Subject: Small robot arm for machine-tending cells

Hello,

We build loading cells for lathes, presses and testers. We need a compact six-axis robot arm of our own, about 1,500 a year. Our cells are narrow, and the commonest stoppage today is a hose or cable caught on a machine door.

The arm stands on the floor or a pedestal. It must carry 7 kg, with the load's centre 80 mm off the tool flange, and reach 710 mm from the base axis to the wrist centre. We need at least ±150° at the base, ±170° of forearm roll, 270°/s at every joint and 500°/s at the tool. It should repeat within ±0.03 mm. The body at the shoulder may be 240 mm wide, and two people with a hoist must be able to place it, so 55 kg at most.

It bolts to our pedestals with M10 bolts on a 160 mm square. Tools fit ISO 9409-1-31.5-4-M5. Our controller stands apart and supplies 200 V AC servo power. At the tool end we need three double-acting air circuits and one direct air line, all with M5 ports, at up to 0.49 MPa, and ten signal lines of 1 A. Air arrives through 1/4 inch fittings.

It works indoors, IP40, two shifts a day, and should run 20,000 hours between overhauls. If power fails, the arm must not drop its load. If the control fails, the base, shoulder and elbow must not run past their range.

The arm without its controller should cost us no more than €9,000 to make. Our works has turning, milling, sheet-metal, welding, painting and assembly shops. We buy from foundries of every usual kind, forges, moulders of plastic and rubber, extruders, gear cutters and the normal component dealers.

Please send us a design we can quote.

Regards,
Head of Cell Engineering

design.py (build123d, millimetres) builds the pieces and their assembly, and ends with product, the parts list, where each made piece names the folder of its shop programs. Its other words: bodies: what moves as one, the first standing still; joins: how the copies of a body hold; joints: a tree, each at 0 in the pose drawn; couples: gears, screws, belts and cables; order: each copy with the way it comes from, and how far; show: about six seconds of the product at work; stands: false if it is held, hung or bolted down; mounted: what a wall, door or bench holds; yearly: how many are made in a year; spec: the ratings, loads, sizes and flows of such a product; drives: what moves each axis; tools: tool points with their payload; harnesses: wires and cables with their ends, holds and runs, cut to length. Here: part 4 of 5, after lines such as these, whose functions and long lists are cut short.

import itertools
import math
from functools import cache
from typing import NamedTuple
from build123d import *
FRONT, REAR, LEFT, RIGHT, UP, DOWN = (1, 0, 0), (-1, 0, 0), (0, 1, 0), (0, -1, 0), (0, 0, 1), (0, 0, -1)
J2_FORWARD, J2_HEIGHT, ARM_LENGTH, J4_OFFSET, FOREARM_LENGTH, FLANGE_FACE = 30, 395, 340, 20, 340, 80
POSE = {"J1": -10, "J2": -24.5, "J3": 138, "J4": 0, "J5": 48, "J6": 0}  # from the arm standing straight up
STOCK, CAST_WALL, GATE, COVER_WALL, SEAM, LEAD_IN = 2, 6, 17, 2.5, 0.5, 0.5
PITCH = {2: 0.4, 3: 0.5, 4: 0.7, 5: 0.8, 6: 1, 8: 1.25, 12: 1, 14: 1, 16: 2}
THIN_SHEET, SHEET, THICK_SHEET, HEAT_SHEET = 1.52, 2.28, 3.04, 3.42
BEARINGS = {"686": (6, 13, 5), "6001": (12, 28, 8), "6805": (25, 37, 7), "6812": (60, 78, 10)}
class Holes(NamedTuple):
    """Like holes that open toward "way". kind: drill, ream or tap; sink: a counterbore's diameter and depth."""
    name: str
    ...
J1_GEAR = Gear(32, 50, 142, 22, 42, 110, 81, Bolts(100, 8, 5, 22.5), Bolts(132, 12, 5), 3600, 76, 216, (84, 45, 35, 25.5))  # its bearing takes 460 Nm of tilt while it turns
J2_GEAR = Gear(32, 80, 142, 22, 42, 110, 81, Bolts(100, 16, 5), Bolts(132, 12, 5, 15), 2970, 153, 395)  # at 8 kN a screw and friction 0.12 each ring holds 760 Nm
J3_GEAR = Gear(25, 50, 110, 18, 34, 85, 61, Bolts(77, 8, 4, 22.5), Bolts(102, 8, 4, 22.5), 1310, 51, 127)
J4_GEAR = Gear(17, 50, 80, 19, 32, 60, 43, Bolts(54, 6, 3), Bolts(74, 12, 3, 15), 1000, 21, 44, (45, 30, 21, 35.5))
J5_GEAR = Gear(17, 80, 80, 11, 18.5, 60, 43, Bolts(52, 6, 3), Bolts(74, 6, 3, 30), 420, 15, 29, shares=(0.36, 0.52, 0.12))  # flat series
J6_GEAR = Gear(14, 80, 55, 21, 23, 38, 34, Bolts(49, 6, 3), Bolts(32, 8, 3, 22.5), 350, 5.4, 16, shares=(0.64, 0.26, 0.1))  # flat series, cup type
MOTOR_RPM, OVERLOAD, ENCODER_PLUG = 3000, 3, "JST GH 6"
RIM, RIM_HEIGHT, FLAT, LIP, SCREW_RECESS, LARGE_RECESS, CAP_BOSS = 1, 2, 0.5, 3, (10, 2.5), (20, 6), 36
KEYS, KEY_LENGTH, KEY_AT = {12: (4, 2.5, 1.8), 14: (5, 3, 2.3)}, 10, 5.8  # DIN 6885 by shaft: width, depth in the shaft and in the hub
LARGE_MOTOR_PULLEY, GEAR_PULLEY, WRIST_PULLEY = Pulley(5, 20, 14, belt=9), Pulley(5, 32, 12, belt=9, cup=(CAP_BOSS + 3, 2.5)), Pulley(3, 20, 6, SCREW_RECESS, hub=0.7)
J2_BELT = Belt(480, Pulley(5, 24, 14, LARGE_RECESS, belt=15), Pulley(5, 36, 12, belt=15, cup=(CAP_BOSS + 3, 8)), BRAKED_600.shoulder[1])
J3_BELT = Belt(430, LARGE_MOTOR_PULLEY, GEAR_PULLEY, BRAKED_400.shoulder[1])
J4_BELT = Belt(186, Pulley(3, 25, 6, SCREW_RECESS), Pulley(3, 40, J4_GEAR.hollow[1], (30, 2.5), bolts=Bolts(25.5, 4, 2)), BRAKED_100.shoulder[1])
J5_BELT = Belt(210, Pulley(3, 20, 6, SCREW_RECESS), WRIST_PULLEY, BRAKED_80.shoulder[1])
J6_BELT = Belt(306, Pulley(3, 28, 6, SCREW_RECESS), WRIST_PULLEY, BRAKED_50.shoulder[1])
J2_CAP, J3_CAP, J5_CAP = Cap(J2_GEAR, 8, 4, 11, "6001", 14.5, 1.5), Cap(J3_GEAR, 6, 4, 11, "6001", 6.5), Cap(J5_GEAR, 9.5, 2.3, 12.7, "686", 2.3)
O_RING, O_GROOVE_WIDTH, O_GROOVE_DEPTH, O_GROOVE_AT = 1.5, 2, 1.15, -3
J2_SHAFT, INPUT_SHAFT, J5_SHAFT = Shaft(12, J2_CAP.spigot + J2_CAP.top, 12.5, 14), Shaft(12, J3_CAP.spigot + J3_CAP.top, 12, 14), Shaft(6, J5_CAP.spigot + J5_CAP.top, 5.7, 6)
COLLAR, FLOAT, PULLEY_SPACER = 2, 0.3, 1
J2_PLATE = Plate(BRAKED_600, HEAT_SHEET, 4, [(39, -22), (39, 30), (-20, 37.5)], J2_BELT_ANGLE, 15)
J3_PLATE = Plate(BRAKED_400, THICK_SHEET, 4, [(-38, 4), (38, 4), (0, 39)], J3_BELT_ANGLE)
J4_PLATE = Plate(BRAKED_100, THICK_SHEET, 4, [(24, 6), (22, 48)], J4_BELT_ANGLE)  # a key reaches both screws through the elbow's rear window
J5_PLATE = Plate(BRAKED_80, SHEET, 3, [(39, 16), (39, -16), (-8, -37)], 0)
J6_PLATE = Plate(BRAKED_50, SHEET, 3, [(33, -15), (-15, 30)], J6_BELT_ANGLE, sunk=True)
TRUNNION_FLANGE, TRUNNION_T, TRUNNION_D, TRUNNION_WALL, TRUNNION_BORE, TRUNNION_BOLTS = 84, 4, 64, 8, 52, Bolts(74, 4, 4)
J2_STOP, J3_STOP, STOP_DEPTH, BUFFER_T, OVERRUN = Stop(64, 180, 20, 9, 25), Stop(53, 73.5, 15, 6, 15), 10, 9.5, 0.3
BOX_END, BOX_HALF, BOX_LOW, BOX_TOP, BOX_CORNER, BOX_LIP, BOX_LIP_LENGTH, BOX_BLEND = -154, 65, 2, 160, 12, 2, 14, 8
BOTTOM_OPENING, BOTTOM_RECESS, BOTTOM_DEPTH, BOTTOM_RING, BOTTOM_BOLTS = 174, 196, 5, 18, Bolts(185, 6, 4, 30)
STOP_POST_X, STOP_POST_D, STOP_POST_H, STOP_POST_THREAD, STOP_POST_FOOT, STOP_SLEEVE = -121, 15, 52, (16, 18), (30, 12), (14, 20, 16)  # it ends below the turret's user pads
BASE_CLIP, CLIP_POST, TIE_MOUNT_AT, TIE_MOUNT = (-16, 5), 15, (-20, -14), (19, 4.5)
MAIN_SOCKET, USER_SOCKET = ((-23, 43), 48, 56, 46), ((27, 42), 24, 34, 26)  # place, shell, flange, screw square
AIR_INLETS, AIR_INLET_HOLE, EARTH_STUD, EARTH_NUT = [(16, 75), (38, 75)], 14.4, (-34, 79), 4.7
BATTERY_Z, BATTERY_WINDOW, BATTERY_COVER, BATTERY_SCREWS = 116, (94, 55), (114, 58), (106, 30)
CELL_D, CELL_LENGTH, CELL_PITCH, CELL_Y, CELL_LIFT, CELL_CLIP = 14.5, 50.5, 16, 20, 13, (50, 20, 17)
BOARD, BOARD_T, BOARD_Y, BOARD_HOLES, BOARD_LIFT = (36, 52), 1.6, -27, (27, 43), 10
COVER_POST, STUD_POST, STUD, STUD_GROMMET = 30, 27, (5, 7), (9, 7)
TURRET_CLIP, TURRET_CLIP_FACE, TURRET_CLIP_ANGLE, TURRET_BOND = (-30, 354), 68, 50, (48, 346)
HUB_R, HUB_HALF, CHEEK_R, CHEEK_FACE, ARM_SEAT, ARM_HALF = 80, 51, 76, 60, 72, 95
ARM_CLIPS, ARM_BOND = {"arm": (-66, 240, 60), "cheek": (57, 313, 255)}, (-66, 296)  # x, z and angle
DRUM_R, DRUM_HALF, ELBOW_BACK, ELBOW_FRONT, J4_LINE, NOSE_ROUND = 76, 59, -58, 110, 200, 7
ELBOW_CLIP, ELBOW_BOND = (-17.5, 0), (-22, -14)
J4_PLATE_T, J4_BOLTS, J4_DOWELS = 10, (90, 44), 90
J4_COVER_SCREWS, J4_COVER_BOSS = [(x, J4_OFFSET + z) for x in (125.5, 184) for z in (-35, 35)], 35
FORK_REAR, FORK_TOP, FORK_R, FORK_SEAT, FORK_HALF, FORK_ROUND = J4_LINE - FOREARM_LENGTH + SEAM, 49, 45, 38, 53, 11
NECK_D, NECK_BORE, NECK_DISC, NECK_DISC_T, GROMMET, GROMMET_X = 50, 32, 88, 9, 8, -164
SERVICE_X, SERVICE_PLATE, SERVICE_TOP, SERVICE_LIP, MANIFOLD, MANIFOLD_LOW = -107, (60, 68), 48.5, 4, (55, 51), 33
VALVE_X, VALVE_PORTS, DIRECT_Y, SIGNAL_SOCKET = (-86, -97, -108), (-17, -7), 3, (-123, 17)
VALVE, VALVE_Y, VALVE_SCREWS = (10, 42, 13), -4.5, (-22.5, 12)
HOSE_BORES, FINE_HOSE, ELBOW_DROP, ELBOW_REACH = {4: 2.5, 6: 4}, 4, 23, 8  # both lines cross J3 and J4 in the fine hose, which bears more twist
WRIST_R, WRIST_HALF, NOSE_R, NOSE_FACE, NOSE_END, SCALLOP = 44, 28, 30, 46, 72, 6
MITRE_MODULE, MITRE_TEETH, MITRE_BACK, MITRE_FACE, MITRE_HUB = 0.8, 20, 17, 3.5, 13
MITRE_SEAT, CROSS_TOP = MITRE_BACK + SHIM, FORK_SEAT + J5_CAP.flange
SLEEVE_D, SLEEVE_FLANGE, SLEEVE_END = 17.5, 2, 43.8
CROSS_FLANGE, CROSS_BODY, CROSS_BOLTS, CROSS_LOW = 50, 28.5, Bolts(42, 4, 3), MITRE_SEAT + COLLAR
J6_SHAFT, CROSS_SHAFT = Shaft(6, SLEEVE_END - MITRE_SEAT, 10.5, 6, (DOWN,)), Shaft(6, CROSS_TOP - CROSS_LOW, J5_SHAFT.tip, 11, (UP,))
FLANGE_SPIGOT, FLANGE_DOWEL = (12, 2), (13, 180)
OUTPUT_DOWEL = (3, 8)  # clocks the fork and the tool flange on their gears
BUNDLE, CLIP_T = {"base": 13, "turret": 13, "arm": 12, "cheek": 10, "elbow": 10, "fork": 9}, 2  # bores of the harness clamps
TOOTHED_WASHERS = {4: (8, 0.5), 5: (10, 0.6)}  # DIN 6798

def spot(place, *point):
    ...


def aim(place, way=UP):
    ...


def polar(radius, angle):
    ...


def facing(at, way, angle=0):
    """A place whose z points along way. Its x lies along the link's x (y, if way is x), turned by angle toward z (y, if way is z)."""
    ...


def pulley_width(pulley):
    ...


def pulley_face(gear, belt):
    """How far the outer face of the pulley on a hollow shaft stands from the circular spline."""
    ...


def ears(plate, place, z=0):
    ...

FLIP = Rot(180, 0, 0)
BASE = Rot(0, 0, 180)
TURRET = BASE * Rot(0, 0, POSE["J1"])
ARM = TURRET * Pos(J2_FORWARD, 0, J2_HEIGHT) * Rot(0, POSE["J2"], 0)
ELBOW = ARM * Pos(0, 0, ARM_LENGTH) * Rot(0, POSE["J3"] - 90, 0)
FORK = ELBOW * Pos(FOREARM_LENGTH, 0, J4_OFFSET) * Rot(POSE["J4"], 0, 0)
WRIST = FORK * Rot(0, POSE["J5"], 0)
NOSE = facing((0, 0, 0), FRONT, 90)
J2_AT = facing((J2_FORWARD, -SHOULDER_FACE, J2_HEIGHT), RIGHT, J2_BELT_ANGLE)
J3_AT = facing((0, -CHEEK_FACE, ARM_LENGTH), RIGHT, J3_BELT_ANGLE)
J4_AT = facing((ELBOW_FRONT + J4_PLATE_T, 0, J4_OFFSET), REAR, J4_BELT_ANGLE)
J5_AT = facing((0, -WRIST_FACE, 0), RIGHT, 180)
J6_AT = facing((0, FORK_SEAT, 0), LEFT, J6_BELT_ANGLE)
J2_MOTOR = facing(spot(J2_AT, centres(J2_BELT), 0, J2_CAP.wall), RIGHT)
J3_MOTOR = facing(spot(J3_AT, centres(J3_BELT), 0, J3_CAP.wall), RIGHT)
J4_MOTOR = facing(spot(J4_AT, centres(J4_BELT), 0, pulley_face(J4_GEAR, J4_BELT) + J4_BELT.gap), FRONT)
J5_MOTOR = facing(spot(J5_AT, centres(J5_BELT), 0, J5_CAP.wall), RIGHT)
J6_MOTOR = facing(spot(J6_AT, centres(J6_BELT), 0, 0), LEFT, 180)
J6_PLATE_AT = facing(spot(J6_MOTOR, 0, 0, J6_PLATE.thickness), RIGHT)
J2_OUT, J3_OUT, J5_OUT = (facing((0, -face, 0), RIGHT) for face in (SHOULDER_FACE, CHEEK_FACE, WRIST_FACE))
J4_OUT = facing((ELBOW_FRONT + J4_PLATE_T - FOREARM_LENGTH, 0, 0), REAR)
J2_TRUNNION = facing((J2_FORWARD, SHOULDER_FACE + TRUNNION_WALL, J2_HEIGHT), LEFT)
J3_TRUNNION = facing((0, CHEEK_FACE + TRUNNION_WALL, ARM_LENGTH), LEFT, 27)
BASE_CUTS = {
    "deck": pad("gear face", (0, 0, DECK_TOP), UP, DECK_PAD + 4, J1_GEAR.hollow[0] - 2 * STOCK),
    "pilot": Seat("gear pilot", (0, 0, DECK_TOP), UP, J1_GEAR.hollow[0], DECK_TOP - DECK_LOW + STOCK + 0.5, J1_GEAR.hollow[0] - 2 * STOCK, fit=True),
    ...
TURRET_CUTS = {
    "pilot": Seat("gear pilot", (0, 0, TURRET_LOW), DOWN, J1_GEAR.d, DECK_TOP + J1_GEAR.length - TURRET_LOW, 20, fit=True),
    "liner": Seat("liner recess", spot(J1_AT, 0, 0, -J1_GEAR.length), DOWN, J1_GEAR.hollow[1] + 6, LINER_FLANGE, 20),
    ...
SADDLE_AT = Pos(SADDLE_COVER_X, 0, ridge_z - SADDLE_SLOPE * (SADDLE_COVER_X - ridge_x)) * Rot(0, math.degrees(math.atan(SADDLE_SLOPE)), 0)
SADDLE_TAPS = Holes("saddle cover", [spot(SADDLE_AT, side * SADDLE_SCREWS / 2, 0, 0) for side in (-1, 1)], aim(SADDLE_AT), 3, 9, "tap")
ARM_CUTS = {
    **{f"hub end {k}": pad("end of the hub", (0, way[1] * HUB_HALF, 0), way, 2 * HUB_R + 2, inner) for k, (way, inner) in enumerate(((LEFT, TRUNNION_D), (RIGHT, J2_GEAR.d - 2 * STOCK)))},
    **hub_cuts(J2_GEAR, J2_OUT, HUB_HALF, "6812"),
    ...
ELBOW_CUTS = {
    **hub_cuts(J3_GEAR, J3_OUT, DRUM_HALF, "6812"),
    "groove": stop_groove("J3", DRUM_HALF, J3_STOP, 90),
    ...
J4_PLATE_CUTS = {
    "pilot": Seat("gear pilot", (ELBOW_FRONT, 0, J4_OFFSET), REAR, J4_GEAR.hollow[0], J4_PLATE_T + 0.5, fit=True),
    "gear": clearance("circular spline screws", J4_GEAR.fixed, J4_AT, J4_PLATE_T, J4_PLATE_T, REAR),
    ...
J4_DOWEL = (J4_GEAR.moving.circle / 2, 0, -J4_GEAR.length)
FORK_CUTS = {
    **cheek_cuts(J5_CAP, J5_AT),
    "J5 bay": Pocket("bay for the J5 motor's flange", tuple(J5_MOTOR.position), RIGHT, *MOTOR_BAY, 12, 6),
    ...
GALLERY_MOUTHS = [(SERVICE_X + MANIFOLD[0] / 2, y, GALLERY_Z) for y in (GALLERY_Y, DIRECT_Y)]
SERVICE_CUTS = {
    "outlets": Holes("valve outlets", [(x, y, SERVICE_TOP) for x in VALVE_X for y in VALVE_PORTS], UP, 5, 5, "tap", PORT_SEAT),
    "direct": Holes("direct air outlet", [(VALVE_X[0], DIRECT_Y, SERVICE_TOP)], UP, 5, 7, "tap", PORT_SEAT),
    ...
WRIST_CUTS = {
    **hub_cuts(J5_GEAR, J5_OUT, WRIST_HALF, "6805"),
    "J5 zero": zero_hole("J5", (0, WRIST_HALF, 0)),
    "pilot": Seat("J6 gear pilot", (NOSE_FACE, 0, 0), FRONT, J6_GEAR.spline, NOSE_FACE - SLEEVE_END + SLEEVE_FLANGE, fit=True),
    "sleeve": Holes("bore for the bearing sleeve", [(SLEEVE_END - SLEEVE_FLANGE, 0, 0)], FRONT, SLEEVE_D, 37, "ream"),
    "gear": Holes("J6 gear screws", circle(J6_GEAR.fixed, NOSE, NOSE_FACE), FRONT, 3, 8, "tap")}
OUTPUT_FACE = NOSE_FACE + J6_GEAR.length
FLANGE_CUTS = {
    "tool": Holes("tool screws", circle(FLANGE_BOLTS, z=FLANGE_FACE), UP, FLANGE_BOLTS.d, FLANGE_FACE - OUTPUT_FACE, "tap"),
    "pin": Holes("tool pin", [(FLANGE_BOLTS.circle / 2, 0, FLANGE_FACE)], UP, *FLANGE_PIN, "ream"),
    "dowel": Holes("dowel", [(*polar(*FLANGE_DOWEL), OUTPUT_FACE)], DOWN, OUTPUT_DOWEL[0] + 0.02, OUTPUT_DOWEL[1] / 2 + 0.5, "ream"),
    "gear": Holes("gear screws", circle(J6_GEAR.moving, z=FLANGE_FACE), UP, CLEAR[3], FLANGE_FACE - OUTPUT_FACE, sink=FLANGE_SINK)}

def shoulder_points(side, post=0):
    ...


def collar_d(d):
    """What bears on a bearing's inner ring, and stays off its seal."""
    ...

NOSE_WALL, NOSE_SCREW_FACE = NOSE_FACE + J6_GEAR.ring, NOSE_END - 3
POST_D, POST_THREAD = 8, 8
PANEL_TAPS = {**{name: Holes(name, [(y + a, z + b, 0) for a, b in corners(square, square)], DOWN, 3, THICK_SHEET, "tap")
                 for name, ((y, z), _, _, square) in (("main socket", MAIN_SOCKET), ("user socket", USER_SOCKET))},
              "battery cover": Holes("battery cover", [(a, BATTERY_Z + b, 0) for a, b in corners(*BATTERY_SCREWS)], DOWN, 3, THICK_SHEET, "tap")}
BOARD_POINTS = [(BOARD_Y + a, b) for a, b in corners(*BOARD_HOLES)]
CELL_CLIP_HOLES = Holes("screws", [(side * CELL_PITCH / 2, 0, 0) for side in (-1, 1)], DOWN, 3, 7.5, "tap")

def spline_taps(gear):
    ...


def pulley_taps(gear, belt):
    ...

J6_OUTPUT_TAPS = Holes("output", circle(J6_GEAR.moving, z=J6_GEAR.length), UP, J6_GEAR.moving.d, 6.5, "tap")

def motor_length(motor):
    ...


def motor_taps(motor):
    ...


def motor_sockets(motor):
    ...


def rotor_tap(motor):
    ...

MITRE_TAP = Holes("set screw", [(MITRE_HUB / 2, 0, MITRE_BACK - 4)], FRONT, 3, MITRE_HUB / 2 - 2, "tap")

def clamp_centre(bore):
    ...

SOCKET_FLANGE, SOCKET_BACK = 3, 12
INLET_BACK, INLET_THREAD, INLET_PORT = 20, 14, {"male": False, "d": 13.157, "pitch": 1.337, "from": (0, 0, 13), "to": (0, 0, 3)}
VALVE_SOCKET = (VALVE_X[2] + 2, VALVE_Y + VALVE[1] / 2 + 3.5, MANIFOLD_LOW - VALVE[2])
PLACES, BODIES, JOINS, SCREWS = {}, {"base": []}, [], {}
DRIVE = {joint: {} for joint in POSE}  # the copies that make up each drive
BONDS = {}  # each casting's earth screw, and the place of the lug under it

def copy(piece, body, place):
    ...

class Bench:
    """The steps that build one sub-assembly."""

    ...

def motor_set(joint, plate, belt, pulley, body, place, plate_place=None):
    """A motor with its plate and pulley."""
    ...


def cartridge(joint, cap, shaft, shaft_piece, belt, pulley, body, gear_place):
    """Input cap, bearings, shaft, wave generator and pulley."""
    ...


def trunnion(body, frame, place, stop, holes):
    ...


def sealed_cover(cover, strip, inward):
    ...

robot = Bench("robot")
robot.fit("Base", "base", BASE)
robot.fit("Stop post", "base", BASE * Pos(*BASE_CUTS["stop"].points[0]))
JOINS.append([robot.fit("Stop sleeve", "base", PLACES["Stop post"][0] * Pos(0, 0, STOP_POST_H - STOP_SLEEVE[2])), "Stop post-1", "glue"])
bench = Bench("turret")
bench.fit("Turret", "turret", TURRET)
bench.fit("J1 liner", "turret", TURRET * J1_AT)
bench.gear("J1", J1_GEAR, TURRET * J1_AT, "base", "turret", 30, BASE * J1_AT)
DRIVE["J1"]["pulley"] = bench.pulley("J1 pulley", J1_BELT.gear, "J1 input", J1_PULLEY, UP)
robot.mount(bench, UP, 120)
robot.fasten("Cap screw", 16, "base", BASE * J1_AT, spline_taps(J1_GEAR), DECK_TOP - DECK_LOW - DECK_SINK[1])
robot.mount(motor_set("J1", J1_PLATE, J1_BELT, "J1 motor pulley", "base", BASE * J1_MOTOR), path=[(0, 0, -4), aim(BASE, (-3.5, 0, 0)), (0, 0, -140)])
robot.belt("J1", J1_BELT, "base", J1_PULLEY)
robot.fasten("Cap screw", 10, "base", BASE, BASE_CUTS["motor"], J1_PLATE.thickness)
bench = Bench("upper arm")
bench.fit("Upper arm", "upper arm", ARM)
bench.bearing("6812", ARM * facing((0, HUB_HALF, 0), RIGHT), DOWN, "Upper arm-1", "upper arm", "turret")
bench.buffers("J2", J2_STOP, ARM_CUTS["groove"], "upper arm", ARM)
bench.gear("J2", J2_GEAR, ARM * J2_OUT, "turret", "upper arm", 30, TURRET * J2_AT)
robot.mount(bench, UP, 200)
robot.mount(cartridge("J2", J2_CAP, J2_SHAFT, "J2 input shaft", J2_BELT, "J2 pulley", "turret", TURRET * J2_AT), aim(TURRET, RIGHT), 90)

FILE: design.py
robot.fasten("Cap screw", 20, "turret", TURRET * J2_AT, spline_taps(J2_GEAR), J2_CAP.wall + J2_CAP.flange - J2_CAP.step)
trunnion("turret", TURRET, J2_TRUNNION, J2_STOP, TURRET_CUTS["pin screws"])
robot.screws("Button screw", 4, 10, "turret", TURRET, TURRET_CUTS["trunnion screws"].points[1::2], LEFT, TRUNNION_T)
for piece, way in (("Ball stud", LEFT), ("Cover post", RIGHT)):
    robot.put([copy(piece, "turret", TURRET * facing(at, way)) for at in shoulder_points(way[1])], aim(TURRET, way))

# J3
bench = Bench("elbow")
bench.fit("Elbow housing", "elbow", ELBOW)
bench.bearing("6812", ELBOW * facing((0, DRUM_HALF, 0), RIGHT), DOWN, "Elbow housing-1", "elbow", "upper arm")
bench.buffers("J3", J3_STOP, ELBOW_CUTS["groove"], "elbow", ELBOW)
JOINS.extend([bench.fit("Dowel", "elbow", ELBOW * facing(at, FRONT) * Pos(0, 0, -ELBOW_CUTS["dowels"].depth)), "Elbow housing-1", "press"] for at in ELBOW_CUTS["dowels"].points)
bench.gear("J3", J3_GEAR, ELBOW * J3_OUT, "upper arm", "elbow", 25, ARM * J3_AT)
robot.mount(bench, aim(ARM, UP), 200)
robot.mount(cartridge("J3", J3_CAP, INPUT_SHAFT, "Input shaft", J3_BELT, "Gear pulley", "upper arm", ARM * J3_AT), aim(ARM, RIGHT), 70)
robot.fasten("Cap screw", 16, "upper arm", ARM * J3_AT, spline_taps(J3_GEAR), J3_CAP.wall + J3_CAP.flange)
trunnion("upper arm", ARM, J3_TRUNNION, J3_STOP, ARM_CUTS["pin screws"])
robot.fasten("Button screw", 10, "upper arm", ARM, ARM_CUTS["trunnion screws"], TRUNNION_T)
robot.mount(motor_set("J3", J3_PLATE, J3_BELT, "Motor pulley", "upper arm", ARM * J3_MOTOR), aim(ARM, RIGHT), 160)
robot.belt("J3", J3_BELT, "upper arm", ARM * J3_AT * Pos(0, 0, J3_CAP.wall + J3_BELT.gap))
robot.fasten("Button screw", 10, "upper arm", ARM, ARM_CUTS["motor"], J3_PLATE.thickness)

# J4
bench = Bench("forearm")
bench.fit("Fork", "fork", FORK)
JOINS.append([bench.fit("Output dowel", "fork", FORK * J4_OUT * Pos(*J4_DOWEL) * Pos(0, 0, -FORK_CUTS["dowel"].depth)), "Fork-1", "press"])
bench.fit("J4 liner", "fork", FORK * J4_OUT)
bench.gear("J4", J4_GEAR, FORK * J4_OUT, "elbow", "fork", 25, ELBOW * J4_AT)
bench.fit("J4 plate", "elbow", ELBOW, REAR)
for at in J4_PLATE_CUTS["posts"].points:
    bench.fit("Motor post", "elbow", ELBOW * facing(at, REAR))
bench.fasten("Cap screw", 16, "elbow", ELBOW * J4_AT, spline_taps(J4_GEAR), J4_PLATE_T)
J4_PULLEY = ELBOW * J4_AT * Pos(0, 0, pulley_face(J4_GEAR, J4_BELT) - pulley_width(J4_BELT.gear))
DRIVE["J4"]["pulley"] = bench.pulley("J4 pulley", J4_BELT.gear, "J4 input", J4_PULLEY, UP)
bench.mount(motor_set("J4", J4_PLATE, J4_BELT, "J4 motor pulley", "elbow", ELBOW * J4_MOTOR), aim(ELBOW, REAR), 60)
bench.belt("J4", J4_BELT, "elbow", J4_PULLEY)
bench.screws("Button screw", 4, 8, "elbow", ELBOW, ears(J4_PLATE, J4_MOTOR), REAR)
robot.mount(bench, path=[aim(ELBOW, move) for move in ((4.2, 0, 0), (0, 0, 21), (160, 0, 0))])
robot.fasten("Cap screw", 20, "elbow", ELBOW, ELBOW_CUTS["plate"], J4_PLATE_T)

# J5 and J6
spindle, J6_SHAFT_AT = Bench("J6 spindle"), WRIST * NOSE * Rot(0, 0, 180 / MITRE_TEETH) * Pos(0, 0, SLEEVE_END) * FLIP
cross, CROSS_AT = Bench("cross shaft"), WRIST * facing((0, 0, 0), LEFT)
spindle.spindle("J6 bearing sleeve", "wrist", WRIST * NOSE, "686", (MITRE_SEAT, SLEEVE_END), "J6 input shaft", "J6 input", J6_SHAFT_AT)
cross.spindle("Wrist trunnion", "fork", FORK * J6_AT * Pos(0, 0, -FORK_SEAT), "686", (CROSS_LOW, CROSS_TOP), "Cross shaft", "J6 cross", CROSS_AT * Pos(0, 0, CROSS_LOW))
for group, body, place in ((spindle, "J6 input", J6_SHAFT_AT * Pos(0, 0, SLEEVE_END) * FLIP), (cross, "J6 cross", CROSS_AT)):
    group.fit("Mitre shim", body, place * Pos(0, 0, MITRE_BACK), DOWN)
    group.fit("Mitre gear", body, place, DOWN)
    group.screws("Set screw", 3, 4, body, place, [(J6_SHAFT.d / 2 - FLAT + 4, 0, MITRE_TAP.points[0][2])], FRONT)
spindle.fit("J6 wave generator", "J6 input", J6_SHAFT_AT, DOWN)
spindle.wave_screw("J6 input", J6_SHAFT_AT, J6_SHAFT)
DRIVE["J6"]["pulley"] = cross.pulley("Wrist pulley", WRIST_PULLEY, "J6 cross", CROSS_AT * Pos(0, 0, FORK_SEAT + J6_BELT.gap + pulley_width(WRIST_PULLEY)) * FLIP, DOWN)
bench, J6_GEAR_AT = Bench("wrist"), WRIST * NOSE * Pos(0, 0, NOSE_FACE)
bench.fit("Wrist housing", "wrist", WRIST)
bench.bearing("6805", WRIST * facing((0, WRIST_HALF, 0), RIGHT), DOWN, "Wrist housing-1", "wrist", "fork")
bench.mount(spindle, aim(WRIST, FRONT), 70)
JOINS.append(["J6 bearing sleeve-1", "Wrist housing-1", "glue"])
reducer = Bench("J6 gear")  # its dowel is pressed in on the bench, over an anvil that stands in the empty cup
reducer.put([copy("J6 flexspline", "flange", J6_GEAR_AT), copy("J6 circular spline", "wrist", J6_GEAR_AT)], aim(WRIST, FRONT))
JOINS.append([reducer.fit("Output dowel", "flange", J6_GEAR_AT * Pos(*polar(*FLANGE_DOWEL), J6_GEAR.length - OUTPUT_DOWEL[1] / 2)), "J6 flexspline-1", "press"])
bench.mount(reducer, aim(WRIST, FRONT), 60)
bench.fit("Nose cap", "wrist", WRIST * NOSE)
bench.fasten("Cap screw", 30, "wrist", WRIST, WRIST_CUTS["gear"], NOSE_SCREW_FACE - NOSE_FACE)
bench.fit("Tool flange", "flange", WRIST * NOSE)
bench.fasten("Cap screw", 12, "flange", J6_GEAR_AT, J6_OUTPUT_TAPS, FLANGE_FACE - OUTPUT_FACE - FLANGE_CUTS["gear"].sink[1])
bench.gear("J5", J5_GEAR, WRIST * J5_OUT, "fork", "wrist", 16, FORK * J5_AT)
robot.mount(bench, aim(FORK, FRONT), 120)
robot.mount(cartridge("J5", J5_CAP, J5_SHAFT, "J5 input shaft", J5_BELT, "Wrist pulley", "fork", FORK * J5_AT), aim(FORK, RIGHT), 50)
robot.fasten("Cap screw", 16, "fork", FORK * J5_AT, spline_taps(J5_GEAR), J5_CAP.wall + J5_CAP.flange)
robot.mount(cross, aim(FORK, LEFT), 50)
robot.fasten("Button screw", 8, "fork", FORK, FORK_CUTS["trunnion screws"], J5_CAP.flange)

# The harnesses of arm and forearm are threaded now. The J2 motor is plugged in front of its hatch, and takes the slack in with it.
JOINS.append([robot.fit("Harness grommet", "fork", FORK * facing((GROMMET_X, 0, 0), FRONT), UP, 32), "Fork-1", "press"])
robot.mount(motor_set("J2", J2_PLATE, J2_BELT, "J2 motor pulley", "turret", TURRET * J2_MOTOR), aim(TURRET, RIGHT), 200)
robot.belt("J2", J2_BELT, "turret", TURRET * J2_AT * Pos(0, 0, J2_CAP.wall + J2_BELT.gap))
robot.fasten("Button screw", 10, "turret", TURRET, TURRET_CUTS["motor"], J2_PLATE.thickness)
for body, frame, cuts, angle in (("turret", TURRET, TURRET_CUTS, 190), ("upper arm", ARM, ARM_CUTS, 285), ("elbow", ELBOW, ELBOW_CUTS, 0), ("fork", FORK, FORK_CUTS, 180)):
    robot.bond(body, frame, cuts["bond"], angle)

# Service plate
bench = Bench("service plate")
bench.fit("Service plate", "fork", FORK)
for port, mouth in zip(SERVICE_CUTS["supply"].points, GALLERY_MOUTHS):
    bench.fit("Gallery plug", "fork", FORK * facing(mouth, FRONT))
    bench.fit("Air elbow 4 mm", "fork", FORK * facing(port, DOWN, 180))
bench.fit("Valve bank", "fork", FORK, DOWN)
bench.fasten("Cap screw", 16, "fork", FORK, SERVICE_CUTS["valves"], VALVE[2] - 2.3)
bench.fit("Signal socket", "fork", FORK * Pos(*SIGNAL_SOCKET, SERVICE_TOP))
robot.mount(bench, aim(FORK, UP), 60)
robot.fasten("Cover screw", 8, "fork", FORK, FORK_CUTS["service"], SERVICE_LIP - SERVICE_CUTS["screws"].sink[1])
JOINS.append([robot.fit("Socket cap", "fork", FORK * Pos(*SIGNAL_SOCKET, SERVICE_TOP)), "Signal socket-1", "press"])

# Wrist motors, once the hoses are on
robot.mount(motor_set("J5", J5_PLATE, J5_BELT, "J5 motor pulley", "fork", FORK * J5_MOTOR), aim(FORK, RIGHT), 100)
robot.belt("J5", J5_BELT, "fork", FORK * J5_AT * Pos(0, 0, J5_CAP.wall + J5_BELT.gap))
robot.fasten("Button screw", 8, "fork", FORK, FORK_CUTS["J5 motor"], J5_PLATE.thickness)
robot.mount(motor_set("J6", J6_PLATE, J6_BELT, "J6 motor pulley", "fork", FORK * J6_MOTOR, FORK * J6_PLATE_AT), aim(FORK, LEFT), 100)
robot.belt("J6", J6_BELT, "fork", FORK * J6_AT * Pos(0, 0, J6_BELT.gap))
robot.fasten("Button screw", 8, "fork", FORK, FORK_CUTS["J6 motor"], J6_PLATE.thickness)

# Rear panel
bench, PANEL = Bench("panel"), BASE * facing((BOX_END - THICK_SHEET, 0, 0), FRONT)
bench.fit("Connector panel", "base", PANEL)
for piece, socket in (("Main socket", MAIN_SOCKET), ("User socket", USER_SOCKET)):
    bench.fit(piece, "base", PANEL * Pos(*socket[0]) * FLIP)
    bench.fasten("Button screw", 6, "base", PANEL, PANEL_TAPS[piece.lower()], SOCKET_FLANGE)
for hose, at in zip(HOSE_BORES, AIR_INLETS):
    bench.fit(f"Air inlet {hose} mm", "base", PANEL * Pos(*at) * FLIP)
    bench.fit("Inlet nut", "base", PANEL * Pos(*at, THICK_SHEET))
# The stud's toothed washer bites through the paint; the first nut locks it, the second takes the user's earth lug.
bench.fit("Toothed washer M5", "base", PANEL * Pos(*EARTH_STUD, THICK_SHEET))
place = PANEL * Pos(*EARTH_STUD, THICK_SHEET + TOOTHED_WASHERS[5][1])
BONDS["panel"] = bench.screws("Button screw", 5, 16, "base", place, [(0, 0, 0)], UP)[0], place
for k in range(2):
    bench.fit("Earth nut", "base", PANEL * Pos(*EARTH_STUD, -k * EARTH_NUT) * FLIP)
robot.mount(bench, aim(BASE, REAR), 60)
robot.fasten("Button screw", 10, "base", BASE, BASE_CUTS["panel"], THICK_SHEET)
robot.bond("base", BASE, BASE_CUTS["bond"], 180)

# Harness clamps and bottom plate
CLAMPS = {"base": BASE * facing((*BASE_CLIP, BOTTOM_DEPTH + CLIP_POST), UP, -90),
          "turret": TURRET * facing(TURRET_CUTS["clip"].points[0], LEFT, TURRET_CLIP_ANGLE),
          **{link: ARM * facing((x, ARM_SEAT, z), LEFT, angle) for link, (x, z, angle) in ARM_CLIPS.items()},
          "elbow": ELBOW * facing((ELBOW_BACK - CLIP_T, *ELBOW_CLIP), FRONT, 270)}  # this one is turned over, and hangs into the rear window
bench = Bench("bottom plate")
bench.fit("Bottom plate", "base", BASE * Pos(0, 0, BOTTOM_DEPTH - THIN_SHEET))
JOINS.append([bench.fit("Tie mount", "base", BASE * Pos(*TIE_MOUNT_AT, BOTTOM_DEPTH)), "Bottom plate-1", "glue"])
bench.fit("Clamp spacer", "base", BASE * Pos(*BASE_CLIP, BOTTOM_DEPTH))
bench.screws("Button screw", 4, 8, "base", BASE, [(*BASE_CLIP, BOTTOM_DEPTH)], DOWN, THIN_SHEET)
for (link, place), body in zip(CLAMPS.items(), ("base", "turret", "upper arm", "upper arm", "elbow")):
    group, way = bench if link == "base" else robot, DOWN if link == "elbow" else UP
    group.fit(f"{link.capitalize()} clamp", body, place, way, 25)
    group.screws("Button screw", 4, 8, body, place, [(0, 0, CLIP_T / 2)], way, CLIP_T / 2)
robot.mount(bench, DOWN, 80)
robot.fasten("Button screw", 8, "base", BASE, BASE_CUTS["bottom"], THIN_SHEET)

bench, BATTERY = Bench("batteries"), PANEL * Pos(0, BATTERY_Z, -THIN_SHEET)
bench.fit("Battery cover", "base", BATTERY)
JOINS.extend([bench.fit("Board standoff", "base", BATTERY * Pos(*at), DOWN), "Battery cover-1", "press"] for at in BOARD_POINTS)
bench.fit("Battery board", "base", BATTERY * Pos(BOARD_Y, 0, BOARD_LIFT))
bench.screws("Button screw", 3, 6, "base", BATTERY, [(*at, BOARD_LIFT) for at in BOARD_POINTS], UP, BOARD_T)
bench.fit("Cell clip", "base", BATTERY * Pos(CELL_Y, 0, THIN_SHEET))
bench.fasten("Button screw", 8, "base", PLACES["Cell clip"][0], CELL_CLIP_HOLES, THIN_SHEET)
JOINS.extend([bench.fit("Cell", "base", PLACES["Cell clip"][0] * facing((k * CELL_PITCH, 0, CELL_LIFT), LEFT)), "Cell clip-1", "clamp"] for k in (-1, 0, 1))
robot.mount(bench, aim(BASE, REAR), 60)
robot.fasten("Button screw", 6, "base", PANEL, PANEL_TAPS["battery cover"], THIN_SHEET)

# Covers
bench = sealed_cover("Left shoulder cover", "Left shoulder strip", RIGHT)
for k, at in enumerate(shoulder_points(1, STUD_POST), 1):
    grommet = bench.fit("Stud grommet", "turret", TURRET * facing(at, LEFT), DOWN)
    JOINS += [[grommet, "Left shoulder cover-1", "glue"], [grommet, f"Ball stud-{k}", "press"]]
robot.mount(bench, aim(TURRET, LEFT), 60)
robot.mount(sealed_cover("Right shoulder cover", "Right shoulder strip", LEFT), aim(TURRET, RIGHT), 60)
robot.screws("Cover screw", 4, 8, "turret", TURRET, shoulder_points(-1, COVER_POST), RIGHT, COVER_WALL)
for side, way in (("Left", LEFT), ("Right", RIGHT)):
    robot.fit(f"{side} arm cover", "upper arm", ARM, way)
    robot.fasten("Cover screw", 8, "upper arm", ARM, ARM_CUTS[f"{side.lower()} cover"], COVER_WALL)
    robot.fit(f"{side} fork cover", "fork", FORK, way)
    robot.fasten("Cover screw", 8, "fork", FORK, FORK_CUTS[f"{side.lower()} cover"], COVER_WALL)
robot.mount(sealed_cover("Motor hatch", "Hatch strip", LEFT), aim(TURRET, RIGHT), 60)
robot.fasten("Cover screw", 8, "turret", TURRET, TURRET_CUTS["hatch"], COVER_WALL)
robot.fit("Saddle cover", "turret", TURRET * SADDLE_AT, UP, 20)
robot.fasten("Cover screw", 8, "turret", TURRET, SADDLE_TAPS, THIN_SHEET)
robot.fit("Elbow cover", "elbow", ELBOW, REAR)
robot.fasten("Cover screw", 8, "elbow", ELBOW, ELBOW_CUTS["cover"], COVER_WALL)
bench = Bench("left J4 cover")
bench.fit("Left J4 cover", "elbow", ELBOW)
JOINS.extend([bench.fit("Insert", "elbow", ELBOW * facing((x, J4_COVER_BOSS, z), RIGHT)), "Left J4 cover-1", "press"] for x, z in J4_COVER_SCREWS)
bench.put([copy("Cover spacer", "elbow", ELBOW * facing((x, J4_COVER_BOSS, z), RIGHT)) for x, z in J4_COVER_SCREWS], aim(ELBOW, RIGHT))
robot.mount(bench, aim(ELBOW, LEFT), 110)
robot.fit("Right J4 cover", "elbow", ELBOW, RIGHT, 70)
robot.screws("Cover screw", 3, 8, "elbow", ELBOW, [(x, -J4_COVER_BOSS, z) for x, z in J4_COVER_SCREWS], RIGHT, COVER_WALL)
robot.fasten("Cover screw", 8, "elbow", ELBOW, J4_PLATE_CUTS["cover"], COVER_WALL)


# ================================================================ wiring
# The controller stands in a cabinet of its own, with the drivers, the brake outputs and the stop circuit that cuts both.
# Rail          source                          current          feeds                           through
# 200 V 3-phase six drivers, main socket        3.8 A, peak 8.6  J2 motor, 600 W                 AWG20, Mini-Fit, 600 V 9 A
#                                               2.6 A, peak 6.8  J1, J3 motors, 400 W            AWG22, Mini-Fit
#                                               0.9 A, peak 2.7  J4, J5, J6 motors, to 100 W     AWG24, Micro-Fit, 600 V 5 A
# 24 V          five brake outputs, main socket 0.3 A each       J2 to J6 brakes                 AWG24, in the motor's plug
# 5 V           main socket, battery board      0.6 A            six encoders                    AWG28, JST GH; data on a screened AWG30 pair each
# 3.6 V         three cells, battery board      0.2 mA           the encoders' turn counters     AWG28, in the encoder's plug
# 24 V          user's I/O, user socket         1 A a line       ten signal lines                AWG28, pins 1 to 10
#                                               15 mA a coil     six solenoids                   AWG28, common on pin 12, coils on 13 to 18
# Earth         main socket's bridged row                        stud, five castings, six motors AWG18 to the castings, 0.05 ohm to the fork
# The drivers limit each peak to what the gear bears. The fuses are in the controller; each cell feeds through a diode, and a resistor limits a short to 33 mA.
# In the main socket the earth row stands between the phases and all else, 7 mm from each; every solder cup is sleeved.
# Between the clamps of a joint nothing is braided, taped or tied: the fine-stranded PTFE wires lie loose in cable grease, and each twists about itself.
# A single wire bears 2000 to 4400 degrees a metre, and an encoder's pair or triple, 1.7 across, 1180; the hoses, stiff in twist, spread it over the whole run.
# The arm hoses are clamped at turret and arm with J2 at 17.5 degrees, and the forearm hoses at cheek and elbow with J3 at 16.5 degrees,
# both in mid-travel, so that they twist alike to both sides.
# Three harnesses, each tested on the bench, meet at latched plug pairs in the base and under the left arm cover. Parted there, they let the J1 and J4 belts off.
MOTOR_WIRES = {600: ("AWG20", 3.8), 400: ("AWG22", 2.6), 100: ("AWG24", 0.9), 80: ("AWG24", 0.8), 50: ("AWG24", 0.6)}
BOARD_PINS = {"BAT": range(1, 7), "GND": range(7, 14), "+5V": range(14, 21)}
SIGNAL_LINES, VALVE_PINS, BOND_WIRE = range(1, 11), range(12, 19), "AWG18 PTFE flex green-yellow"
CORE_COLOURS = ("white", "brown", "green", "yellow", "grey", "pink", "blue", "red", "black", "violet")
MAIN_ROWS = {"phase": [(16, 3, 4.5), (11.5, 6, 4.5), (7, 9, 4.5)], "earth": [(0, 8, 5)], "signal": [(-7, 11, 3.2), (-10.2, 10, 3.2), (-13.4, 9, 3.2)]}  # height, contacts, pitch
USER_ROWS, SIGNAL_ROWS = [(4.5, 4, 3), (1.5, 5, 3), (-1.5, 5, 3), (-4.5, 4, 3)], [(2, 3, 2), (0, 4, 2), (-2, 3, 2)]
HARNESSES = [{"name": name, "after": after, "ends": {}, "holds": {}, "wires": [], "cables": []} for name, after in (("Panel", "@panel"), ("Arm", "@cross shaft"), ("Forearm", "@cross shaft"))]
STAGE = {"panel": 0, "base": 0, "turret": 1, "upper arm": 1, "elbow": 2, "fork": 2}  # which harness serves each link
# The hoses part there too, at push-in unions that aren't drawn
PAIRS = [("Base-1", BASE, {"power": ("Mini-Fit 2x11", (-68, 52, 50)), "encoders": ("DF11 2x15", (-68, 54, 90)), "low": ("DF11 2x14", (-68, 54, 122))}),
         ("Upper arm-1", ARM, {"power": ("Micro-Fit 2x7", (-2, 76.5, 239)), "encoders": ("DF11 2x9", (-2, 75, 263)), "low": ("DF11 2x12", (-2, 81, 265)),
                               "hose 1": ("fitting", (-2, 76.5, 283)), "hose 2": ("fitting", (-2, 76.5, 291))})]
panel, arm, forearm = HARNESSES
# The signal socket is soldered to a short tail on the bench, and the tail's crimped contacts go into their housing once the socket is in the service plate.
# So the forearm harness is plugged at every end, and is threaded from the elbow: each plug that goes to the fork passes the J4 liner.
TAIL_PLUG, TAIL_AT = "DF11 2x5", FORK * facing((-102, 44, 26), LEFT)


def end(copy_name, by, place, at, out, **more):
    return {"on": copy_name, "by": by, "at": spot(place, *at), "out": aim(place, out), "row": aim(place, LEFT if out[0] else FRONT), **more}


def solder_cups(piece, back, rows):
    """The rear of a round socket, with its contacts numbered row by row."""
    place, cups = PLACES[piece][0], [(pitch * (k - (contacts - 1) / 2), y) for y, contacts, pitch in rows for k in range(contacts)]
    return end(f"{piece}-1", "solder", place, (0, 0, -back), DOWN, pins={str(k): spot(place, *at, -back) for k, at in enumerate(cups, 1)})


def via(frame, *points):
    return [list(spot(frame, *at)) for at in points]


def braided(*run):
    return {"via": list(run), "cover": "braid"}


FREE_PINS, first = {}, 1
for kind, rows in MAIN_ROWS.items():
    FREE_PINS[kind], first = itertools.count(first), first + sum(contacts for _, contacts, _ in rows)
for stage, (casting, frame, plugs) in enumerate(PAIRS):
    near, far = HARNESSES[stage:stage + 2]
    for kind, (plug, at) in plugs.items():
        place, FREE_PINS[stage, kind] = frame * facing(at, LEFT), itertools.count(1)
        near["ends"][f"{kind} out"] = end(casting, plug, place, (0, 0, 0), REAR, mates=f"{far['name']}.{kind} in")
        far["ends"][f"{kind} in"] = end(casting, plug, place, (0, 0, 0), FRONT, mates=f"{near['name']}.{kind} out")


def legs(kind, start, goal, link):
    """One conductor's share of each harness on its way to that link, as (harness, from, to); it takes the next free pin of each plug pair."""
    stations = [f"main.{next(FREE_PINS[start])}" if start in MAIN_ROWS else start]
    for stage in range(STAGE[link]):
        pin = next(FREE_PINS[stage, kind])
        stations += [f"{kind} out.{pin}", f"{kind} in.{pin}"]
    return list(zip(HARNESSES, stations[::2], [*stations[1::2], goal]))


def wire(net, kind, start, goal, link, size, amps):
    for harness, *pins in legs(kind, start, goal, link):
        harness["wires"].append([net, *pins, size, amps])


def cable(name, d, kind, link, amps, cores):
    """Conductors that are twisted together, each as (net, from, to, colour)."""
    for leg in zip(*(legs(kind, start, goal, link) for _, start, goal, _ in cores)):
        harness, start, goal = leg[0]
        harness["cables"].append({"kind": f"{name}, PTFE robot cable", "d": d, "from": start.split(".")[0], "to": goal.split(".")[0],
                                  "cores": [[net, a.split(".")[1], b.split(".")[1], colour, amps] for (net, *_, colour), (_, a, b) in zip(cores, leg)]})


panel["ends"].update(main=solder_cups("Main socket", SOCKET_BACK, sum(MAIN_ROWS.values(), [])), user=solder_cups("User socket", SOCKET_BACK, USER_ROWS),
                     board={"board": "Battery board-1", "ref": "J5"})
forearm["ends"].update(signals=end("Fork-1", TAIL_PLUG, TAIL_AT, (0, 0, 0), REAR, mates="Socket tail.plug", after="@J6 motor"), valves=end("Valve bank-1", "JST GH 7", FORK, VALVE_SOCKET, DOWN))
tail = {"name": "Socket tail", "after": "Signal socket-1", "wires": [], "runs": [["socket", 98, *via(FORK, (-119, 28, 21), (-106, 31, 28), (-82, 32, 28), (-74, 39, 27)), "plug"]],
        "ends": {"socket": solder_cups("Signal socket", SERVICE_TOP - MANIFOLD_LOW, SIGNAL_ROWS),
                 "plug": end("Fork-1", TAIL_PLUG, TAIL_AT, (0, 0, 0), FRONT, mates="Forearm.signals", after="@J6 motor", fitted_in_place=True)}}
for link, (earth_screw, place) in BONDS.items():
    HARNESSES[STAGE[link]]["ends"][f"{link} earth"] = end(earth_screw, f"ring M{5 if link == 'panel' else 4}", place, (0, 0, 0), FRONT, row=aim(place), after=earth_screw)
for (harness, start, goal), links in zip(legs("power", "earth", "base earth.1", "base") + legs("power", "earth", "fork earth.1", "fork"), (["panel"], [], ["turret", "upper arm"], ["elbow"])):
    lugs = [start, *(f"{link} earth.1" for link in links), goal]
    harness["wires"] += [["PE", *pins, BOND_WIRE] for pins in zip(lugs, lugs[1:])]
for net, colour in (("+5V", "red"), ("GND", "black")):
    wire(net, "encoders", "signal", f"board.{BOARD_PINS[net][-1]}", "base", f"AWG24 PTFE {colour}", 0.6)
for k, colour in zip(SIGNAL_LINES, CORE_COLOURS):
    wire(f"USER{k}", "low", f"user.{k}", f"signals.{k}", "fork", f"AWG28 PTFE flex {colour}", 1)
    tail["wires"].append([f"USER{k}", f"plug.{k}", f"socket.{k}", f"AWG28 PTFE flex {colour}", 1])

for k, (pin, colour) in enumerate(zip(VALVE_PINS, CORE_COLOURS), 1):
    wire(f"VALVE{k}", "low", f"user.{pin}", f"valves.{k}", "fork", f"AWG28 PTFE flex {colour}", 0.1)
for k, (joint, drive) in enumerate(DRIVE.items()):
    motor, link, power, encoder = drive["motor"], drive["body"], f"{joint} power", f"{joint} encoder"
    for name, (plug, at) in zip((power, encoder), motor_sockets(motor)):
        section = "brake" if at[2] > motor.encoder - motor_length(motor) else "encoder"
        HARNESSES[STAGE[link]]["ends"][name] = end(drive[section], plug, drive["motor_place"], at, motor.out, keyed="by the length of its branch, and a marker sleeve",
                                                   **({"after": "@J6 motor"} if link == "fork" else {}))
    size, amps = MOTOR_WIRES[motor.watts]
    for pin, (phase, colour) in enumerate(zip("UVW", ("red", "white", "black")), 1):
        wire(f"{joint}_{phase}", "power", "phase", f"{power}.{pin}", link, f"{size} PTFE flex {colour}", amps)
    wire("PE", "power", "earth", f"{power}.4", link, f"{size} PTFE flex green-yellow", 0)
    for pin, pole, colour in ((5, "+", "brown"), (6, "-", "blue")) if motor.brake else ():
        wire(f"{joint}_BRAKE{pole}", "low", "signal", f"{power}.{pin}", link, f"AWG24 PTFE flex {colour}", 0.3)
    supply, data = (("+5V", "red"), ("GND", "black"), ("BAT", "orange")), ((f"{joint}_DATA+", "white"), (f"{joint}_DATA-", "blue"), ("SCREEN", "grey"))
    cable("3x0.08 twisted", 1.7, "encoders", link, 0.1, [(net, f"board.{BOARD_PINS[net][k]}", f"{encoder}.{pin}", colour) for pin, (net, colour) in enumerate(supply, 1)])
    cable("2x0.05 twisted pair, spiral-screened, with drain wire", 1.7, "encoders", link, 0.02, [(net, "signal", f"{encoder}.{pin}", colour) for pin, (net, colour) in enumerate(data, 4)])
for k, hose in enumerate(HOSE_BORES, 1):
    inlet, elbow = f"Air inlet {hose} mm", "Air elbow 4 mm"
    arm["ends"][f"inlet {k}"] = end(f"{inlet}-1", "fitting", PLACES[inlet][0], (0, 0, -INLET_BACK), DOWN, after="@panel")
    forearm["ends"][f"air {k}"] = end(f"{elbow}-{k}", "fitting", PLACES[elbow][k - 1], (ELBOW_REACH, 0, ELBOW_DROP), FRONT, after="@service plate")
    for harness, d, start, goal in ((arm, hose, f"inlet {k}", f"hose {k} out"), (forearm, FINE_HOSE, f"hose {k} in", f"air {k}")):
        harness["cables"].append({"kind": f"PU hose {d}x{HOSE_BORES[d]}", "d": d, "from": start, "to": goal})

for link, place in CLAMPS.items():
    (forearm if link in ("cheek", "elbow") else arm)["holds"][link] = {"by": f"{link.capitalize()} clamp-1", "at": spot(place, *clamp_centre(BUNDLE[link])), "along": aim(place, FRONT)}
forearm["holds"]["fork"] = {"by": "Harness grommet-1", "at": spot(PLACES["Harness grommet"][0], 0, 0, GROMMET / 2), "along": aim(FORK, FRONT)}
panel["holds"] = {"split": {"at": spot(BASE, -105, -10, 56), "along": aim(BASE, FRONT)},
                  "floor": {"tie": "Tie mount-1", "at": spot(PLACES["Tie mount"][0], 0, 0, TIE_MOUNT[1] + 2.6), "along": aim(BASE, FRONT)}}

panel["runs"] = [
    ["main", 55, "split"], ["main", 114, *via(BASE, (-112, 14, 46)), "power out"],
    ["main", 80, *via(BASE, (-125, -8, 66)), "panel earth"], ["panel earth", 160, *via(BASE, (-120, 0, 85), (-90, 10, 110)), "base earth"],
    ["split", 135, *via(BASE, (-85, -20, 90)), "board"], ["split", 100, "encoders out"], ["split", 118, "low out"], ["user", 122, "low out"],
    braided("split", 125, *via(BASE, (-66, -16, 24)), "floor"), ["floor", 84, *via(BASE, (30, 2, 11)), "J1 power"], ["floor", 100, *via(BASE, (30, 16, 12)), "J1 encoder"]]
arm["runs"] = [
    # The trunk twists along J1's axis, by 327 degrees a metre where the 6 mm hose bears 334, and twists and bends through J2's, by 309 each way from mid-travel.
    ["base", 520, *via(BASE, (-1, -30, 30), (-25, -60, 32), (-58, -46, 35), (-56, -12, 38), (-27, 0, 44), (-3, 0, 70), (0, 0, 100), (0, 0, 160)),
     *via(TURRET, (4, 2, 215), (16, 40, 250), (-8, 74, 288), (-34, 77, 318)), "turret"],
    ["turret", 358, *via(TURRET, (8, 82, 376), (28, 62, 394)), *via(ARM, (-3, 25, 12), (-28, 18, 65), (-50, 24, 120), (-57, 42, 164), (-55, 70, 186), (-58, 81, 210)), "arm"],
    ["power in", 88, "base"], ["encoders in", 118, "base"], ["low in", 145, "base"],
    ["inlet 1", 175, *via(BASE, (-80, 22, 68), (-28, 38, 42)), "base"], ["inlet 2", 180, *via(BASE, (-80, 32, 70), (-25, 44, 46)), "base"],
    # Service loops, long enough to plug the J2 motor in outside its hatch.
    braided("turret", 330, *via(TURRET, (-4, 84, 360), (12, 84, 335), (30, 70, 275), (52, 25, 238), (66, 12, 220), (58, 55, 220), (15, 88, 245)), "J2 power"),
    braided("turret", 350, *via(TURRET, (-2, 78, 362), (18, 78, 335), (34, 72, 270), (44, 42, 232), (54, 4, 224), (78, 0, 218), (78, 30, 216), (56, 62, 216), (15, 86, 230)), "J2 encoder"),
    ["turret", 65, "turret earth"], ["arm", 60, "upper arm earth"],
    ["arm", 100, *via(ARM, (-40, 87, 244), (-24, 88, 232), (-16, 76, 203)), "J3 power"], ["arm", 105, *via(ARM, (-38, 87, 248), (-16, 87, 238), (-12, 72, 216)), "J3 encoder"],
    ["arm", 49, "power out"], ["arm", 60, "encoders out"], ["arm", 64, "low out"], ["arm", 79, "hose 1 out"], ["arm", 82, "hose 2 out"]]
forearm["runs"] = [
    ["power in", 90, "cheek"], ["encoders in", 72, "cheek"], ["low in", 72, "cheek"], ["hose 1 in", 62, "cheek"], ["hose 2 in", 57, "cheek"],
    ["cheek", 305, *via(ARM, (46, 82, 360), (18, 82, 376), (-8, 73, 352)), *via(ELBOW, (6, 40, -18), (-14, 34, -52), (-40, 6, -34)), "elbow"],
    ["elbow", 380, *via(ELBOW, (-42, -2, 34), (-20, 10, 58), (4, 34, 46), (18, 28, 20), (40, 4, 18), (80, 0, J4_OFFSET), (150, 0, J4_OFFSET)), "fork"],
    ["elbow", 85, *via(ELBOW, (-46, 4, 20), (-38, 12, 12), (-36, 10, -6)), "J4 power"], ["elbow", 105, *via(ELBOW, (-46, 6, 24), (-42, 18, 12), (-40, 14, -14)), "J4 encoder"],
    ["elbow", 70, *via(ELBOW, (-55, 4, 18), (-60, 12, 4), (-61, 4, -13)), "elbow earth"],
    ["fork", 72, *via(FORK, (-126, 12, 1)), "J5 power"], ["fork", 88, *via(FORK, (-126, 16, 2), (-116, 30, 4)), "J5 encoder"],
    ["fork", 90, *via(FORK, (-130, -6, 0), (-120, -28, 1), (-115, -41, 0)), "J6 power"],
    ["fork", 98, *via(FORK, (-132, -10, 0), (-128, -30, 1), (-128, -43, -8)), "J6 encoder"],
    ["fork", 95, *via(FORK, (-130, 12, 6), (-128, 32, 20)), "signals"], ["fork", 88, *via(FORK, (-130, 8, 3), (-114, 16, 6)), "valves"],
    ["fork", 147, *via(FORK, (-126, 20, 8), (-108, 32, 20), (-84, 36, 22), (-62, 43, 22)), "fork earth"], ["fork", 39, "air 1"], ["fork", 36, "air 2"]]
HARNESSES.append(tail)
for k, (place, length) in enumerate(zip(PLACES["Cell"], (70, 80, 100)), 1):
    HARNESSES.append({"name": f"Lead of cell {k}", "after": "Cell-3", "runs": [["cell", length, "board"]],
                      "ends": {"cell": end(f"Cell-{k}", "lead", place, (0, 0, CELL_LENGTH / 2), UP), "board": {"board": "Battery board-1", "ref": f"J{k}", "keyed": "any cell may take any socket"}},
                      "wires": [[f"CELL{k}", "cell.1", "board.1", "AWG26 red", 0.01], ["GND", "cell.2", "board.2", "AWG26 black", 0.01]]})


# ================================================================ pieces, joints and drives
def threads(*patterns, male=False):
    return [{"male": male, "d": holes.d, "pitch": PITCH[holes.d], "from": at, "to": tuple(Vector(at) - Vector(holes.way) * holes.depth)} for holes in patterns for at in holes.points]


def stud(d, length, top=0):
    return Holes("thread", [(0, 0, top)], UP, d, length)


def bought(name, finish, material, grams, **more):
    return {"bought": name, "finish": finish, "material": material, "grams": grams, **more}


MADE = {
    ("cast iron", "white paint"): ["Base"],
    ("aluminium A356", "white paint"): ["Turret", "Upper arm", "Elbow housing", "Fork"],
    ("aluminium A356", "#2c2d31 paint"): ["Wrist housing"],
    ("PC-ABS V0", "white plastic"): ["Left shoulder cover", "Right shoulder cover", "Motor hatch", "Left arm cover", "Right arm cover", "Elbow cover",
                                     "Left J4 cover", "Right J4 cover", "Left fork cover", "Right fork cover"],
    ("aluminium 6061-T6", "aluminium"): ["J2 input cap", "J3 input cap", "J5 input cap", "Trunnion", "Wrist trunnion", "J6 bearing sleeve", "J4 plate",
                                         "Motor pulley", "J1 motor pulley", "J1 pulley", "J2 motor pulley", "J2 pulley", "Gear pulley",
                                         "J4 motor pulley", "J4 pulley", "J5 motor pulley", "J6 motor pulley", "Wrist pulley"],
    ("aluminium 6061-T6", "white paint"): ["Service plate"],
    ("aluminium 6061-T6", "#2c2d31 paint"): ["Nose cap"],
    ("alloy steel 42CrMo4", "steel"): ["J2 input shaft", "Input shaft", "J5 input shaft", "J6 input shaft", "Cross shaft"],
    ("alloy steel 42CrMo4", "blackened steel"): ["Tool flange", "Stop pin"],
    ("mild steel S235", "blackened steel"): ["Stop post"],
    ("free-cutting steel 11SMnPb30", "zinc steel"): ["Motor post"],
    ("acetal (POM)", "white plastic"): ["J1 liner", "J4 liner"],
    ("steel DC01", "zinc steel"): ["Bottom plate", *(f"{joint} motor plate" for joint in POSE if joint != "J2")],
    ("aluminium 5052-H32", "aluminium"): ["J2 motor plate", "J2 stop buffer", "J3 stop buffer"],
    ("steel DC01", "white paint"): ["Connector panel", "Battery cover", "Saddle cover"],
    ("FR4", "green plastic"): ["Battery board"]}
PIECES = {name: {"folder": name.lower().replace(" ", "_"), "material": material, "finish": finish} for (material, finish), names in MADE.items() for name in names}
for post, d, length, host, holes in (("Stop post", *STOP_POST_THREAD, "Base", BASE_CUTS["stop"]), ("Motor post", 4, POST_THREAD, "J4 plate", J4_PLATE_CUTS["posts"])):
    PIECES[post]["threads"], PIECES[host]["threads"] = threads(stud(d, length), male=True), threads(holes)

GEARS = dict(zip(POSE, (J1_GEAR, J2_GEAR, J3_GEAR, J4_GEAR, J5_GEAR, J6_GEAR)))
for joint, gear in GEARS.items():
    kind = "hollow-shaft" if gear.hollow else "cup" if gear is J6_GEAR else "hat"
    unit = f"strain wave reducer, {kind} type, size {gear.size}, {gear.ratio}:1, sealed, with crossed roller bearing, "
    unit += ", ".join(f"{side} {bolts.count} x M{bolts.d} on {bolts.circle}" for side, bolts in (("fixed", gear.fixed), ("output", gear.moving)))
    spline, output, wave = (round(share * gear.grams) for share in gear.shares)
    PIECES[f"{joint} circular spline"] = bought(unit, "steel", "steel", spline, threads=[] if gear is J6_GEAR else threads(spline_taps(gear)))
    PIECES[f"{joint} flexspline"] = bought(unit, "blackened steel", "steel", output, threads=threads(J6_OUTPUT_TAPS) if gear is J6_GEAR else [])
    belt, motor = DRIVE[joint]["belt"], DRIVE[joint]["motor"]
    PIECES[f"{joint} wave generator"] = bought(unit, "steel", "steel", wave, threads=threads(pulley_taps(gear, belt)) if gear.hollow else [])
    PIECES[f"{joint} belt"] = bought(f"timing belt HTD {belt.length}-{belt.motor.pitch}M-{belt.motor.belt}", "black rubber", "rubber CR", round(belt.length * belt.motor.pitch * belt.motor.belt / 1300))
    unit = (f"AC servomotor {motor.watts} W 200 V {MOTOR_RPM} rpm (6500 at most), {motor.frame} mm frame with tapped flange, short stepped shaft with "
            f"{'key seat' if motor.shaft in KEYS else 'flat'} and tapped end, absolute encoder" + (", 24 V spring brake" if motor.brake else ""))
    shares = {"stator": 0.55, "rotor": 0.2, "brake": 0.2, "encoder": 0.05} if motor.brake else {"stator": 0.7, "rotor": 0.23, "encoder": 0.07}
    for part, finish, taps in (("stator", "black paint", [motor_taps(motor)]), ("rotor", "steel", [rotor_tap(motor)]), ("brake", "dark grey paint", []), ("encoder", "#a02020 plastic", [])):
        if part in shares:
            PIECES[f"{joint} motor {part}"] = bought(unit, finish, "PBT-GF30 V0" if part == "encoder" else "steel", round(shares[part] * motor.grams), threads=threads(*taps))
for piece, shaft, bearing in (("J2 input shaft", J2_SHAFT, "6001"), ("Input shaft", INPUT_SHAFT, "6001"), ("J5 input shaft", J5_SHAFT, "686"),
                              ("J6 input shaft", J6_SHAFT, "686"), ("Cross shaft", CROSS_SHAFT, "686")):
    length = shaft.journal - 2 * BEARINGS[bearing][2]
    PIECES[f"{piece} spacer"] = bought(f"ground inner-ring spacer {shaft.d} x {collar_d(shaft.d):g} x {length:g}", "steel", "steel", round(shaft.d ** 2 * length / 260, 1))
for wide, *_ in KEYS.values():
    PIECES[f"Key {wide} mm"] = bought(f"parallel key DIN 6885 A {wide} x {wide} x {KEY_LENGTH}", "steel", "steel", 1.5)
for name in BEARINGS:
    for part, grams in (("outer", 70), ("inner", 35)):
        PIECES[f"Bearing {name} {part}"] = bought("ball bearing 6812-2RS 60 x 78 x 10", "steel", "steel", grams) if name == "6812" else {"bought": f"BEARING {name}"}
for hose in HOSE_BORES:
    PIECES[f"Air inlet {hose} mm"] = bought(f"bulkhead push-in fitting G1/4 to {hose} mm hose", "nickel", "brass", 34, threads=[INLET_PORT, *threads(stud(INLET_THREAD, 13), male=True)])
PIECES.update(SCREWS)
PIECES.update({f"{joint} O ring": {"bought": f"ORING {GEARS[joint].wave}x{O_RING}", "material": "rubber NBR"} for joint in ("J2", "J3", "J5")})
PIECES.update({
    "Mitre gear": bought("mitre gear module 0.8, 20 teeth, bore 6, case-hardened and lapped", "steel", "hardened steel", 9, threads=threads(MITRE_TAP)),
    "Countersunk screw M3x8": bought("hexalobular countersunk screw ISO 14581 M3 x 8", "zinc steel", "steel", 0.45, threads=threads(stud(3, 6, -2), male=True)),
    "Washer M3": bought("large washer ISO 7093 M3", "zinc steel", "steel", 0.4),
    "Washer M5": bought("extra large washer ISO 7094 M5", "zinc steel", "steel", 3.6),
    **{f"Toothed washer M{d}": bought(f"toothed washer DIN 6798 A M{d}", "zinc steel", "steel", 0.2) for d in TOOTHED_WASHERS},
    "Pulley spacer": bought(f"ground inner-ring spacer {J2_SHAFT.d} x {collar_d(J2_SHAFT.d):g} x {PULLEY_SPACER}", "steel", "steel", 0.6),
    "Mitre shim": bought("shim 6 x 8, from a set of 0.3 to 0.7 in steps of 0.05", "steel", "steel", 0.1),
    "Output dowel": {"bought": f"ISO2338 {OUTPUT_DOWEL[0]}x{OUTPUT_DOWEL[1]}"},
    "Dowel": {"bought": "ISO2338 4x10"},
    "Stop sleeve": bought("urethane bumper sleeve 14 x 20 x 16, 90 Shore A", "black rubber", "rubber", 3),
    "Cover post": bought("hexagon spacer M4 x 30, male and female", "zinc steel", "steel", 9, threads=threads(stud(4, 6), male=True) + threads(stud(4, 9, COVER_POST))),
